Subject: Press jaw for 28 mm fittings

Hello,

Our heating fitters join copper pipe with V-profile press fittings, because they may not use a flame in occupied buildings. We need an interchangeable press jaw for the 28 mm size (pipe to EN 1057). We expect to take 5,000 a year.

The jaw fits our 32 kN hand-held machines. The machine's fork has 33 mm between its cheeks. Each cheek has a seat 36 mm wide that reaches 15 mm ahead of the 14 mm locking bolt. Two rollers, 22 mm in diameter and 18 mm wide, touch each other and are pushed forward along the centreline with 32 kN. Their stroke is 40 mm and ends with their centres 20 mm behind the bolt's.

The fitting's socket is 31 mm outside, with a 1.5 mm wall. Its bead is 37 mm across and holds a 3 mm O-ring, which must end up squeezed by 20%. The socket must also grip the pipe on both sides of the bead, so that the pipe cannot turn. At full press no gap over 0.1 mm may remain between the closing faces of the mouth.

Fitters work in risers and ceiling voids. They must be able to open the jaw with one hand, often reaching only one side of it, with no more than 40 N. It has to pass sideways over the bead, centre itself and stay on the fitting when let go. Open or shut, it should be within 175 mm long, 130 mm wide and 42 mm along the pipe, and weigh no more than 2.2 kg.

A busy jaw makes 10,000 joints a year. It must take the full thrust each time without yielding, and reach its yearly inspection without a crack. We can change parts then. The jaws live in damp, dusty vans. We tell sizes apart by colour, and 28 mm is red.

Regards,
Tool purchasing

---

**What 32 kN becomes inside the jaw**

The rollers push forward, but the fitting needs a squeeze across the pipe. The jaw therefore has to turn the thrust through a right angle and multiply it. Two levers do this: the rollers wedge their tails apart and their noses close on the fitting.

I set the ramps at 18 degrees. Each roller then presses with 16 / sin 18° = 51.8 kN, of which 49.2 kN acts sideways. With the jaw shut, the contact lies 61 mm behind the pivot and the die's centre 39.5 mm ahead of it. The moment is about 2.88 kNm, which gives 2,880 / 39.5 = 73 kN at the die. The pivot carries both side forces, 49 + 73, and with the forward thrust that makes 123 kN.

A 15 degree ramp would squeeze harder, but it raises the side force by 21% and the pivot load with it, and the pivots are already the hardest-worked place. A 25 degree ramp gives away 30% of the squeeze.

**Two pivots or one**

A single pin on the centreline would spare the side plates the 123 kN. But the levers would then share the 20 mm thickness at the pin. With 10 mm each on an 18 mm pin, the mean bearing pressure doubles from 342 to 683 MPa. Eyes lying side by side would also twist the die halves, and a forked eye would need two different forgings.

I use two pins, 60 mm apart, between two plates. Each lever keeps its full thickness, and one lever, turned over, serves as both.

**Plates that have to fit the fork**

Each plate is a crossbar that ties the pivots together, with a 35 mm tongue for the fork. The gap between the plates is 20.4 mm, so 6 mm tongues measure 32.4 mm over both. That fits the 33 mm fork and leaves no room for the next useful thickness.

Each plate takes 61.5 kN per pin. Beside the hole, 24 mm of width remains, so in a flat 6 mm plate the mean stress would be 61,500 / (24 × 6) = 427 MPa. I estimate about 1,400 MPa at the edge of its hole, which is about the yield of the hardened steel, and a plate that breaks under load could injure the fitter.

The crossbar is therefore 7.5 mm thick and steps down to the 6 mm tongue just ahead of the fork. This brings the mean down to 342 MPa and the edge of the hole to about 1,400 × 342 / 427 = 1,120 MPa. The price is milling on every plate, and pins 41 mm long. Across the thicker plates the pins bend at about 61,500 × 8.95 / 573 = 960 MPa, also below the yield. The plates are renewable all the same.

**Shutting both joints under load**

The load draws the pivots apart. Tension in the crossbar alone gives about 0.06 mm, and bending of the pins and bedding of the holes bring my estimate to 0.19 mm. Play on the pins adds 0.1 mm. The joint behind the die lies a third of the way from the pivots to the nose, so with flush end faces it would stay about 0.29 × 2/3 = 0.19 mm open. Each rear end face therefore stands 0.1 mm proud of the nose face. At rest the levers touch there and the nose stays up to about 0.75 mm ajar. By this estimate both joints close under load.

This only works if the faces are accurate. The bore and both end faces are ground in one holding, with the rear face placed within 0.01 mm. The plates' pivot holes are H6 and positioned within 0.02 mm.

**The die**

The groove is 28 + 2 × (1.5 + 0.8 × 3) = 35.8 mm across, which squeezes the O-ring by 20%. At the end faces it flares to 37.5 mm to take in the unpressed 37 mm bead. Collars of 31 mm hold the socket down beside it. Outside them, two hexagonal bands, 29.5 mm across flats, lock the pipe against turning. The bands are only about 3 mm wide at the flats, and the hexagon's corners at the split are sharper than the rest. I have no gauge for the V contour, so 29.5 mm is a working size.

**One hand, one side**

If only one tail is pressed, the other lever must follow. Gear teeth would do it, but two identical levers would meet tooth to tooth. Instead, a loose 9.9 mm pin lies half in each lever, in 10 mm half-round seats. One seat carries it forward and it pushes the other. The seats are concentric at 7 degrees of opening. They lift only 0.2 mm off the pin when shut, against 0.8 mm when wide open, so the levers are best in step near the press.

A leg spring round a pivot would need room that the 0.2 mm side gaps do not give. A compression spring between the tails fits: 1.2 mm wire, 8 mm outside, 13 active coils, about 5 N/mm. It gives 20 N shut and about 83 N open. The tails meet at 20.2 degrees a lever, with the spring at 21.6 mm, clear of its solid length of about 18 mm. Its blind holes have ball ends, so there is no sharp corner at the floor.

**Rollers on the ramp**

A 51.8 kN line contact, 18 mm wide on an 11 mm radius, gives √(51,800 × 115,000 / (π × 18 × 11)) = 3,100 MPa. A tough lever body at 40 HRC would yield under the surface there. A lever hardened right through would be brittle, and it bends at every press. So the body is tempered to 40 HRC, and the inner edge is induction hardened to 56 HRC, 2 mm deep.

Past the shut position the ramp has 1.8 mm of lift left. I expect the jaw's stretch to use about 0.9 mm of it.

**Making 10,000 levers, plates and pins**

- **Levers** are drop forged in 42CrMo4. Profiles cut from plate would need the pockets and raised lands milled. Forging asks for 5 degrees of draft, 3 mm edge radii and shallow pockets with sloping walls. The working faces are milled, and the inner edge is hardened; the bore isn't yet. Bore, end faces and ramp are then ground, and the lever is phosphated.
- **Plates** are blanked and pierced from 42CrMo4 strip, milled down to 6 mm at the tongue, reamed, hardened, ground in the pivot holes and blackened.
- **Pins** are turned from 42CrMo4 bar, hardened, ground and blackened.
- **The red marking** is a die-cut PVC label on the front plate.
- **Bought:** four DIN 471 rings for 18 mm shafts. Riveted pins would stop the plates being renewed.

**Assembly**

Pass the pivot pins through the rear plate and fit the rear rings. Join the levers with the spring between them, squeeze them and lower them over the pins. Slide in the centre pin, then add the front plate, the front rings and the label.

**Check against the brief**

- **Fork and bolt:** met. 32.4 mm in 33, 35 mm in 36, and a 14.2 mm hole for the 14 mm bolt. The crossbar starts 17.5 mm ahead of the bolt and its step 16.5 mm, clear of the seat's 15 mm.
- **Roller travel:** met on the estimated stretch. The rollers finish about 23 mm behind the bolt, and the machine reaches 20.
- **Passing the bead:** met. The mouth opens to 43 mm, and the bead is 37 mm.
- **Opening force:** to be tested. One finger at the end of a tail needs about 2 × 83 × 14.9 / 81 = 31 N, without friction.
- **Centring and staying on:** the spring gives about 10 N a lever at the die. To be tested on fittings.
- **Size:** met. Shut, it is 152 × 108 × 41 mm; open, about 158 mm long and 115 mm wide. The limits are 175 × 130 × 42 mm.
- **Mass:** met, about 2.0 kg of the 2.2 kg allowed.
- **O-ring squeeze and grip:** the 35.8 mm groove gives the squeeze, but the grip isn't shown. To be tested with sample presses and the system's gauge, from which the V contour must be set before release.
- **Gap of 0.1 mm:** to be tested. Both joints close by estimate, but if the levers part by 0.1 mm less at the pivots, the nose may stay 0.2 mm open. The rear faces' 0.1 mm step must then be reset to suit the parting measured.
- **No yielding at 32 kN:** missed at the edge of the lever's bore, which will bed in slightly. Before release the bore must be induction hardened like the inner edge, to a depth still to be worked out; this costs some toughness, so it must be watched for cracks too. The stepped plates' pivot holes have about 20% in hand, but the ramp has no margin; both are to be tested. If the ramp dents, it needs a steeper angle, at some cost in squeeze.
- **10,000 presses without a crack:** to be tested. I estimate 18,000 to a first crack in a flat 6 mm plate, which is short of a second year. The 7.5 mm crossbar has a fifth less stress and should last longer, but by how much is untested, so the plates should still be renewed at each inspection. The levers' seats and spring holes lie on the edge that bending puts in tension, so cracks must be looked for there too. The stress at both, and the life of the pins at 960 MPa, have still to be worked out before release.
- **Damp and dust:** phosphate, blackening and oil. To be tested.
- **Red marking:** met.

The model below lacks the hardening of the bore.

design.py (build123d, millimetres) builds the pieces and their assembly, and ends with product, the parts list, where each made piece names the folder of its shop programs. Its other words: bodies: what moves as one, the first standing still; joins: how the copies of a body hold; joints: a tree, each at 0 in the pose drawn; flexible: thin and springy; stops: copies that meet at the end of a range; loops: pins that close a linkage; springs: their two ends; order: each copy with the way it comes from, and how far; show: about six seconds of the product at work; stands: false if it is held, hung or bolted down; mounted: what a wall, door or bench holds; along: threaded on before the wire is fixed; part_of: the larger machine; yearly: how many are made in a year; spec: the ratings, loads, sizes and flows of such a product; tolerances: datums, sizes and fits that matter, by piece.

FILE: design.py
from math import atan, cos, degrees, radians, sin, sqrt, tan

from build123d import *


STEEL = "alloy steel 42CrMo4"

# Flat sizes run from the point midway between the pivots: x toward the nose, y outward.
AXIS_Z = 54  # height of the jaw's centreline
PIVOT_Y = 30
PIVOT_D = 18
PIVOTS = [(0, PIVOT_Y), (0, -PIVOT_Y)]
SWING = 20.2  # of each lever, from end faces shut to tails touching

# Lever: forged shape
FLANK_T = 18.5
LEVER_T = 20  # over the faced lands
DRAFT = 5
EDGE_R = 3
EDGE_STOCK = 2.5  # at the parting line
LAND_STOCK = 1
BLANK_CORNER_R = 4
TAIL_X = -87.5
BACK_ANGLE = 3.5
SHOULDER, SHOULDER_R = (15, 54.2), 20
CHEEK, CHEEK_R = (63, 27.5), 14
NOSE_X = 64
RELIEF_AT, RELIEF_R = (-44.5, 6), 17.5  # clears the machine's bolt when the jaw is open
POCKET_X, POCKET_Y, POCKET_ANGLE = (-65, -21.5), 42, 2
POCKET_RIB, POCKET_R = 7, 5
POCKET_DEPTH, POCKET_DRAFT, POCKET_BLEND = 2.5, 35, 2.5
NOTCHES = [(-74.5, 42, 11.5), (-2, 48.5, 15)]  # clamping notches: middle x, inner y, length
NOTCH_R, NOTCH_DEPTH, NOTCH_DRAFT, NOTCH_BLEND = 2.5, 2.5, 15, 1.5
PADS = [(-78.5, 35), (27, 32.5), (-18.5, 15)]  # the third lies under the plate
PAD_D, PAD_TOP_D, PAD_H = 10.5, 8.5, 0.7
LAND_D, LAND_TOP_D = 35, 29  # round the pivot
BOSS_D, BOSS_EDGE_R = 47, 1.5  # round the die

# For want of the system's gauge, the die is sized from a V fitting on 28 mm copper tube EN 1057
PIPE_D, FITTING_WALL, O_RING_CORD, O_RING_SQUEEZE = 28, 1.5, 3, 0.2

# Lever: machined faces
RAMP_Y, RAMP_ANGLE, TAIL_R = 30, 18, 10
SLOPE_START, SLOPE_ANGLE = (-10, 2.2), 25  # inner edge behind the centre pin
HEEL_X, HEEL_RELIEF = 17, 0.4  # behind the end faces the levers roll clear of each other
HEEL_PROUD = 0.1  # of the rear end face: full press draws the pivots apart, and then both joints shut
AJAR = round(degrees(atan(HEEL_PROUD / HEEL_X)), 2)  # unloaded, the levers rest on their heels with the nose ajar
STOCK_RUN_OUT = 1  # the grinding stock ends at the heel, so that the relief stays clear of the wheel
SEAT_D, SEAT_ANGLE = 10, 7  # concentric at this opening, so the pin is snug while the die presses
SEAT_AT = Vector(0, PIVOT_Y) + Vector(0, -PIVOT_Y).rotate(Axis.Z, -SEAT_ANGLE)
DIE_X, DIE_AF, DIE_CORNER_R = 39.5, 29.5, 9  # V profile: a hexagon band on each side of the bead
DIE_LIP_R, DIE_CHAMFER = 1, 0.4
COLLAR_D, COLLAR_W = PIPE_D + 2 * FITTING_WALL, 9  # shoulders that hold the socket down on the pipe
BEAD_D = COLLAR_D + 2 * O_RING_CORD * (1 - O_RING_SQUEEZE)  # the bead as pressed
GROOVE_R, GROOVE_BLEND = 4, 1
FLARE_W, FLARE_ANGLE = 37.5, 30  # at the end faces the groove widens to take in the unpressed bead

# Closing spring and its ball-ended holes
SPRING_X, SPRING_D, SPRING_WIRE, SPRING_COILS = -20.5, 8, 1.2, 13
SPRING_FITTED, SPRING_FREE = 34, 38
SPRING_HOLE_D, SPRING_HOLE_TILT = 10, 6

# Side plate
PLATE_T, END_PLAY = 7.5, 0.2
TONGUE_T, STEP_X, STEP_R = 6, -22.5, 1  # the tongue is milled down to fit between the fork's cheeks
BAR_X, BAR_L, BAR_R = (-21.5, 20.5), 100, 15
WAIST_X, WAIST_R, WAIST_BLEND = 14.5, 44, 8
TONGUE_X, TONGUE_W, TONGUE_R = -53, 35, 2  # goes into the fork of a standard 32 kN press machine
BOLT_X, BOLT_HOLE_D, BOLT_CHAMFER = -39, 14.2, 0.4  # for its 14 mm locking bolt
NECK_X, NECK_W, NECK_R = (-30.5, -26.5), 28.5, 3

# Pins
PIN_D, PIN_L, PIN_CHAMFER = PIVOT_D - 0.05, 41, 0.5
CENTRE_PIN_D, CENTRE_PIN_L = SEAT_D - 0.1, LEVER_T - 0.2
CENTRE_PIN_TRAVEL = [-0.3, 10.7]  # the seats carry it forward as the jaw opens

# Retaining ring DIN 471 18 x 1.2 and its groove
RING_T, RING_GROOVE_D, RING_GROOVE_W = 1.2, 17, 1.3
RING_BACK, RING_OFFSET = 2.4, 0.5
LUG_D, LUG_HOLE_D, LUG_CIRCLE_R, LUG_ANGLE = 4.2, 2, 10.3, 17
RING_TURNS = (-22, -41)

# Label
LABEL_W, LABEL_L, LABEL_T, LABEL_R = 35, 95, 0.2, 13
LABEL_WAIST_X, LABEL_HOLE_D = 11, 27.5

# The machine's two rollers run on each other; with the jaw shut they give about 73 kN at the die
THRUST, ROLLER_D = 32000, 22
ROLLER_Y = ROLLER_D / 2 * (1 + cos(radians(RAMP_ANGLE)))
ROLLER_X = TAIL_X + (RAMP_Y - ROLLER_Y) / tan(radians(RAMP_ANGLE))
ROLLER_FORCE = round(THRUST / 2 / sin(radians(RAMP_ANGLE)))

STANDING = (Align.CENTER, Align.CENTER, Align.MIN)
FORGING_T = LEVER_T + 2 * LAND_STOCK
PLATE_IN = LEVER_T / 2 + END_PLAY
PLATE_OUT = PLATE_IN + PLATE_T
POSE = Pos(0, PIVOT_Y) * Rot(0, 0, AJAR) * Pos(0, -PIVOT_Y)
CENTRE_PIN_X = (POSE * Pos(SEAT_AT)).position.X
FLARE_X = FLARE_W / 2 - GROOVE_R / cos(radians(FLARE_ANGLE))
# The centre of the spring hole's round floor, on which the end coil bears all round
SPRING_FLOOR = (POSE.inverse() * Pos(SPRING_X, (SPRING_FITTED - sqrt(SPRING_HOLE_D ** 2 - SPRING_D ** 2)) / 2)
                * Rot(0, 0, AJAR - SPRING_HOLE_TILT) * Rot(90, 0, 0))


def on_line(start, angle, x):
    """The point at x on the line that rises from start at this angle."""
    return x, start[1] + (x - start[0]) * tan(radians(angle))


def ramp(x):
    return Vector(on_line((TAIL_X, RAMP_Y), -RAMP_ANGLE, x))


def slope(x):
    return Vector(on_line(SLOPE_START, -SLOPE_ANGLE, x))


def corners(sketch, *points):
    """The sketch's corners nearest to these points."""
    return [sketch.vertices().sort_by_distance(Vector(p))[0] for p in points]


def recess(outline, depth, angle, blend):
    """A hollow with sloping walls that the forging die sinks into the flank."""
    with BuildPart() as punch:
        extrude(outline, depth)
        draft(punch.faces().sort_by(Axis.Z)[1:-1], Plane.XY, angle)
        fillet(punch.edges().group_by(Axis.Z)[-1], blend)
    return punch.part.mirror(Plane.XY.offset(FLANK_T / 4))


def make_forging():
    """The lever as it leaves the dies, with stock on its lands and inner edge."""
    stock, tail_x = Vector(0, -EDGE_STOCK), TAIL_X - EDGE_STOCK
    tail = [on_line(SHOULDER, BACK_ANGLE, tail_x), ramp(tail_x) + stock]
    inner = [ramp(RELIEF_AT[0]) + stock, slope(RELIEF_AT[0]) + stock, (SEAT_AT.X, -EDGE_STOCK), (NOSE_X, -EDGE_STOCK)]
    flank = Plane.XY.offset(FLANK_T / 2)
    with BuildPart() as forging:
        with BuildSketch() as outline:
            Polygon(*tail, *inner, CHEEK, SHOULDER, align=None)
            with Locations(RELIEF_AT):
                Circle(RELIEF_R, mode=Mode.SUBTRACT)
            fillet(outline.vertices() - corners(outline, CHEEK, SHOULDER), BLANK_CORNER_R)
            fillet(corners(outline, CHEEK), CHEEK_R)
            fillet(corners(outline, SHOULDER), SHOULDER_R)
        extrude(amount=FLANK_T / 2, taper=DRAFT)
        fillet(forging.edges().group_by(Axis.Z)[-1], EDGE_R)

        with BuildSketch(mode=Mode.PRIVATE) as pocket:
            rim = [on_line((POCKET_X[0], POCKET_Y), POCKET_ANGLE, x) for x in reversed(POCKET_X)]
            Polygon(*rim, *[(x, RELIEF_AT[1]) for x in POCKET_X], align=None)
            with Locations(RELIEF_AT):
                Circle(RELIEF_R + POCKET_RIB, mode=Mode.SUBTRACT)
            fillet(pocket.vertices(), POCKET_R)
        add(recess(pocket.sketch, POCKET_DEPTH, POCKET_DRAFT, POCKET_BLEND), mode=Mode.SUBTRACT)
        fillet(forging.faces().sort_by(Axis.Z)[-1].inner_wires()[0].edges(), POCKET_BLEND)

        for x, y, length in NOTCHES:
            with BuildSketch(mode=Mode.PRIVATE) as notch, Locations((x, y)):
                RectangleRounded(length, length, NOTCH_R, align=(Align.CENTER, Align.MIN))
            add(recess(notch.sketch, NOTCH_DEPTH, NOTCH_DRAFT, NOTCH_BLEND), mode=Mode.SUBTRACT)
        with Locations(flank):
            with Locations(*PADS):
                Cone(PAD_D / 2, PAD_TOP_D / 2, PAD_H, align=STANDING)
            with Locations(PIVOTS[0]):
                Cone(LAND_D / 2, LAND_TOP_D / 2, (FORGING_T - FLANK_T) / 2, align=STANDING)

        with BuildPart() as boss:
            with BuildSketch(), Locations((DIE_X, 0)):
                Circle(BOSS_D / 2)
                split(bisect_by=Plane.ZX.offset(-EDGE_STOCK))
            extrude(amount=FORGING_T / 2, taper=DRAFT)
            fillet(boss.edges().group_by(Axis.Z)[-1], BOSS_EDGE_R)
        mirror(about=Plane.XY)
    return forging.part


def inner_edge(stock=0):
    """All that stays when tail, ramp, slope, seat, heel and die are cut; stock lies on ramp and end faces."""
    far_x, far_y = NOSE_X + EDGE_STOCK, SHOULDER[1] + EDGE_STOCK
    track = [ramp(x) - Vector(0, stock) for x in (TAIL_X, RELIEF_AT[0])]
    rear_face = [(HEEL_X, -HEEL_PROUD), *[(x, -HEEL_PROUD - stock) for x in (HEEL_X + STOCK_RUN_OUT, DIE_X)]]
    with BuildSketch() as edge:
        Polygon((TAIL_X, far_y), *track, slope(RELIEF_AT[0] + RELIEF_R / 2), slope(SEAT_AT.X),
                (SEAT_AT.X, HEEL_RELIEF), *rear_face, (DIE_X, -stock), (far_x, -stock), (far_x, far_y), align=None)
        fillet(corners(edge, ramp(TAIL_X)), TAIL_R)
        with Locations(SEAT_AT):
            Circle(SEAT_D / 2, mode=Mode.SUBTRACT)
        add(die_outline(0), mode=Mode.SUBTRACT)
        fillet(corners(edge, (DIE_X - DIE_AF / 2, 0), (DIE_X + DIE_AF / 2, 0)), DIE_LIP_R)
    return edge.sketch


def die_outline(grow):
    """Half of the die's hexagon, grown by this much; its sides run on past the end faces."""
    depth = DIE_AF / 2 + grow
    width = 2 * (2 * depth + EDGE_STOCK) * tan(radians(30))
    with BuildSketch() as die, Locations((DIE_X, -EDGE_STOCK)):
        Trapezoid(width, depth + EDGE_STOCK, 60, align=(Align.CENTER, Align.MIN))
        fillet(die.vertices().group_by(Axis.Y)[-1], DIE_CORNER_R + grow)
    return die.sketch


def groove_section():
    """The bead groove between its two collars: x from the pipe's axis, y along it."""
    collar_x = COLLAR_D / 2 - GROOVE_R
    with BuildSketch() as section:
        with Locations((BEAD_D / 2 - GROOVE_R, 0)):
            Circle(GROOVE_R)
        with Locations((collar_x, 0)):
            SlotCenterToCenter(COLLAR_W, 2 * GROOVE_R, rotation=90)
        fillet(corners(section, (COLLAR_D / 2, GROOVE_R), (COLLAR_D / 2, -GROOVE_R)), GROOVE_BLEND)
    return section.sketch


def make_lever():
    forging, edge, mouth, groove = make_forging(), inner_edge(), die_outline(DIE_CHAMFER), groove_section()
    with BuildPart() as lever:
        add(forging)
        extrude(edge, LEVER_T / 2, both=True, mode=Mode.INTERSECT)
        with BuildPart(mode=Mode.SUBTRACT) as bevel:
            land = Plane.XY.offset(-LEVER_T / 2)
            extrude(land * mouth, 2 * DIE_CHAMFER)
            draft(bevel.faces().sort_by(Axis.Z)[1:-1], land, 45)
            mirror(about=Plane.XY)
        with BuildSketch(Plane.YZ.offset(DIE_X)):
            add(groove, rotation=180)
        revolve(axis=Axis((DIE_X, 0, 0), (0, 0, 1)), mode=Mode.SUBTRACT)
        with Locations(*[Location((DIE_X + side * FLARE_X, 0, 0), (90, side * FLARE_ANGLE, 90)) for side in (1, -1)]):
            Cylinder(GROOVE_R, 4 * GROOVE_R, mode=Mode.SUBTRACT)
        with Locations(PIVOTS[0]):
            Hole(PIVOT_D / 2)
        with Locations(SPRING_FLOOR):
            Cylinder(SPRING_HOLE_D / 2, SPRING_FITTED / 2, align=STANDING, mode=Mode.SUBTRACT)
            Sphere(SPRING_HOLE_D / 2, mode=Mode.SUBTRACT)
    return lever.part


def waisted_bar(x_range, length, corner_r, waist_x):
    """The crossbar's outline, hollowed at the front to clear the fitting."""
    with BuildSketch() as bar:
        with Locations((sum(x_range) / 2, 0)):
            RectangleRounded(x_range[1] - x_range[0], length, corner_r)
        with Locations((waist_x + WAIST_R, 0)):
            Circle(WAIST_R, mode=Mode.SUBTRACT)
        fillet(bar.vertices().sort_by_distance((waist_x, 0))[:2], WAIST_BLEND)
    return bar.sketch


def make_side_plate():
    bar = waisted_bar(BAR_X, BAR_L, BAR_R, WAIST_X)
    side = [(TONGUE_X, TONGUE_W / 2), (NECK_X[0], TONGUE_W / 2), (NECK_X[1], NECK_W / 2), (BAR_X[0], NECK_W / 2)]
    tongue = [(x, -y) for x, y in side] + side[::-1]
    with BuildPart() as plate:
        with BuildSketch() as outline:
            add(bar)
            Polygon(*tongue, align=None)
            fillet(corners(outline, *tongue[1:-1]), NECK_R)
            fillet(corners(outline, tongue[0], tongue[-1]), TONGUE_R)
        extrude(amount=PLATE_T)
        with BuildSketch(Plane.XZ), Locations((STEP_X, TONGUE_T)):
            RectangleRounded(BAR_L, BAR_L, STEP_R, align=(Align.MAX, Align.MIN))
        extrude(amount=BAR_L / 2, both=True, mode=Mode.SUBTRACT)
        with Locations(*PIVOTS):
            Hole(PIVOT_D / 2)
        with Locations((BOLT_X, 0)):
            Hole(BOLT_HOLE_D / 2)
        chamfer(plate.edges(Select.LAST).filter_by(GeomType.CIRCLE), BOLT_CHAMFER)
    return plate.part


def make_pivot_pin():
    with BuildPart() as pin:
        Cylinder(PIN_D / 2, PIN_L)
        chamfer(pin.edges().filter_by(GeomType.CIRCLE), PIN_CHAMFER)
        with BuildSketch(Plane.XY.offset(PLATE_OUT), Plane.YX.offset(PLATE_OUT)):
            Circle(PIVOT_D / 2)
            Circle(RING_GROOVE_D / 2, mode=Mode.SUBTRACT)
        extrude(amount=RING_GROOVE_W, mode=Mode.SUBTRACT)
    return pin.part


def make_centre_pin():
    with BuildPart() as pin:
        Cylinder(CENTRE_PIN_D / 2, CENTRE_PIN_L)
        chamfer(pin.edges().filter_by(GeomType.CIRCLE), PIN_CHAMFER)
    return pin.part


def make_spring():
    with BuildPart() as spring:
        with BuildSketch():
            Circle(SPRING_D / 2)
            Circle(SPRING_D / 2 - SPRING_WIRE, mode=Mode.SUBTRACT)
        extrude(amount=SPRING_FITTED)
    return spring.part


def make_retaining_ring():
    eyes = [Vector(0, LUG_CIRCLE_R).rotate(Axis.Z, a) for a in (-LUG_ANGLE, LUG_ANGLE)]
    with BuildPart() as ring:
        with BuildSketch():
            with Locations((0, -RING_OFFSET)):
                Circle(RING_GROOVE_D / 2 + RING_BACK - RING_OFFSET)
            Polygon((0, 0), *[eye * 2 for eye in eyes], align=None, mode=Mode.SUBTRACT)
            with Locations(*eyes):
                Circle(LUG_D / 2)
                Circle(LUG_HOLE_D / 2, mode=Mode.SUBTRACT)
            Circle(RING_GROOVE_D / 2, mode=Mode.SUBTRACT)
        extrude(amount=RING_T)
    return ring.part


def make_label():
    bar = waisted_bar((-LABEL_W / 2, LABEL_W / 2), LABEL_L, LABEL_R, LABEL_WAIST_X)
    with BuildPart() as label:
        extrude(bar, LABEL_T)
        with Locations(*PIVOTS):
            Hole(LABEL_HOLE_D / 2)
    return label.part


if __name__ == "__main__":
    front, rear = Location((0, 0, AXIS_Z), (90, 0, 0)), Location((0, 0, AXIS_Z), (-90, 0, 0))
    lever, plate, pin, ring = make_lever(), make_side_plate(), make_pivot_pin(), make_retaining_ring()
    grooves = [Location((*at, PLATE_OUT), (0, 0, turn)) for at, turn in zip(PIVOTS, RING_TURNS)]
    assembly = Compound(children=[
        *[side * Pos(0, 0, PLATE_IN) * plate for side in (front, rear)],  # Side plate
        *[side * POSE * lever for side in (front, rear)],  # Lever
        *[front * Pos(at) * pin for at in PIVOTS],  # Pivot pin
        *[side * groove * ring for side in (front, rear) for groove in grooves],  # Retaining ring
        front * Pos(CENTRE_PIN_X, 0) * make_centre_pin(),  # Centre pin-1
        Location((SPRING_X, 0, AXIS_Z - SPRING_FITTED / 2)) * make_spring(),  # Spring-1
        front * Pos(0, 0, PLATE_OUT) * make_label(),  # Label-1
    ])

product = {
    "name": "Press fitting jaw",
    "yearly": 5000,
    "pieces": {
        "Lever": {"folder": "lever", "material": STEEL, "finish": "#626266 steel", "inside": "#9c9694 steel"},
        "Side plate": {"folder": "side_plate", "material": STEEL, "finish": "blackened steel"},
        "Pivot pin": {"folder": "pivot_pin", "material": STEEL, "finish": "#573c3b steel"},  # brownish black oxide
        "Centre pin": {"folder": "centre_pin", "material": STEEL, "finish": "blackened steel"},
        "Spring": {"folder": "spring", "material": "spring steel", "finish": "steel"},
        "Label": {"folder": "label", "material": "PVC", "finish": "#e8341f plastic"},
        "Retaining ring": {"bought": "retaining ring DIN 471 18 x 1.2", "material": "spring steel",
                           "finish": "#757371 steel", "flexible": True},
    },
    # The pivot pins and their rings are free to turn in the plates
    "bodies": {"frame": ["Side plate-1", "Side plate-2"], "upper lever": ["Lever-1"], "lower lever": ["Lever-2"],
               "centre pin": ["Centre pin-1"]},
    "joins": [["Label-1", "Side plate-1", "glue"],
              # The rings are spread with pliers and spring into their grooves
              ["Retaining ring-1", "Pivot pin-1", "snap"], ["Retaining ring-2", "Pivot pin-2", "snap"],
              ["Retaining ring-3", "Pivot pin-2", "snap"], ["Retaining ring-4", "Pivot pin-1", "snap"]],
    "joints": [
        {"name": "upper", "type": "hinge", "on": "frame", "moves": "upper lever", "at": [0, 0, AXIS_Z + PIVOT_Y],
         "axis": [0, -1, 0], "range": [0, SWING - AJAR]},  # let go, the spring shuts it
        {"name": "lower", "type": "hinge", "on": "frame", "moves": "lower lever", "at": [0, 0, AXIS_Z - PIVOT_Y],
         "axis": [0, 1, 0], "range": [0, SWING - AJAR]},
        {"name": "float", "type": "slide", "on": "frame", "moves": "centre pin", "at": [CENTRE_PIN_X, 0, AXIS_Z],
         "axis": [1, 0, 0], "range": CENTRE_PIN_TRAVEL},
    ],
    "loops": [{"type": "slot", "between": [body, "centre pin"], "at": [CENTRE_PIN_X, 0, AXIS_Z], "axis": [0, 1, 0],
               "along": [0, 0, 1]} for body in ("upper lever", "lower lever")],
    # Shut, the rear end faces meet, and the nose follows as the jaw stretches under load; open, the tails meet.
    "stops": [{"joint": "upper", "at": at, "between": ["Lever-1", "Lever-2"]} for at in (0, SWING - AJAR)],
    "springs": [{"copy": "Spring-1", "from": ["lower lever", [SPRING_X, 0, AXIS_Z - SPRING_FITTED / 2]],
                 "to": ["upper lever", [SPRING_X, 0, AXIS_Z + SPRING_FITTED / 2]]}],
    "order": [
        {"put": ["Side plate-2"]},
        {"put": ["Pivot pin-1", "Pivot pin-2"], "from": [0, 1, 0], "travel": 40},
        {"put": ["Retaining ring-3", "Retaining ring-4"], "from": [0, 1, 0], "travel": 10},
        {"group": "levers", "steps": [
            {"put": ["Lever-2"]},
            {"put": ["Spring-1"], "from": [0, 0, 1], "travel": 30},
            {"put": ["Lever-1"], "from": [0, 0, 1], "travel": 30}]},
        {"put": ["@levers"], "from": [0, -1, 0], "travel": 40},
        {"put": ["Centre pin-1"], "from": [0, -1, 0], "travel": 35},
        {"put": ["Side plate-1"], "from": [0, -1, 0], "travel": 20},
        {"put": ["Retaining ring-1", "Retaining ring-2"], "from": [0, -1, 0], "travel": 10},
        {"put": ["Label-1"], "from": [0, -1, 0], "travel": 10},
    ],
    # Fingers open it, the spring closes it on the fitting, the machine's rollers press it shut.
    "show": [{"move": {"upper": SWING - AJAR}, "seconds": 2}, {"move": {"upper": 3}, "seconds": 1},
             {"move": {"upper": 0}, "seconds": 3, "steady": True}],
    "stands": False,
    "mounted": ["Side plate-1", "Side plate-2"],  # hung on the machine's bolt, between the cheeks of its fork
    "part_of": "32 kN pipe press machine",
    # Both end faces are ground in one holding with the bore; they and the plates' pitch set how the die shuts.
    "tolerances": {
        "Lever": {"datums": [[0, PIVOT_Y + LAND_TOP_D / 2 - 2, LEVER_T / 2], [*PIVOTS[0], 0], [NOSE_X - 2, 0, 0]],
                  "features": [{"at": [HEEL_X + 2, -HEEL_PROUD, 0], "place": 0.01}]},
        "Side plate": {"features": [{"at": [*at, PLATE_T / 2], "size": "H6", "position": 0.02} for at in PIVOTS]},
    },
    "spec": {
        "size": [151, 41, 108],
        "grams": 2040,
        "work": [{"drive": "upper", "by": "hand", "out": "lower", "travel": SWING - AJAR}],
        "loads": [{"on": f"Lever-{n}", "newtons": ROLLER_FORCE,
                   "way": [sin(radians(RAMP_ANGLE)), 0, side * cos(radians(RAMP_ANGLE))],
                   "at": [ROLLER_X, 0, AXIS_Z + side * ROLLER_Y]} for n, side in ((1, 1), (2, -1))],
    },
}
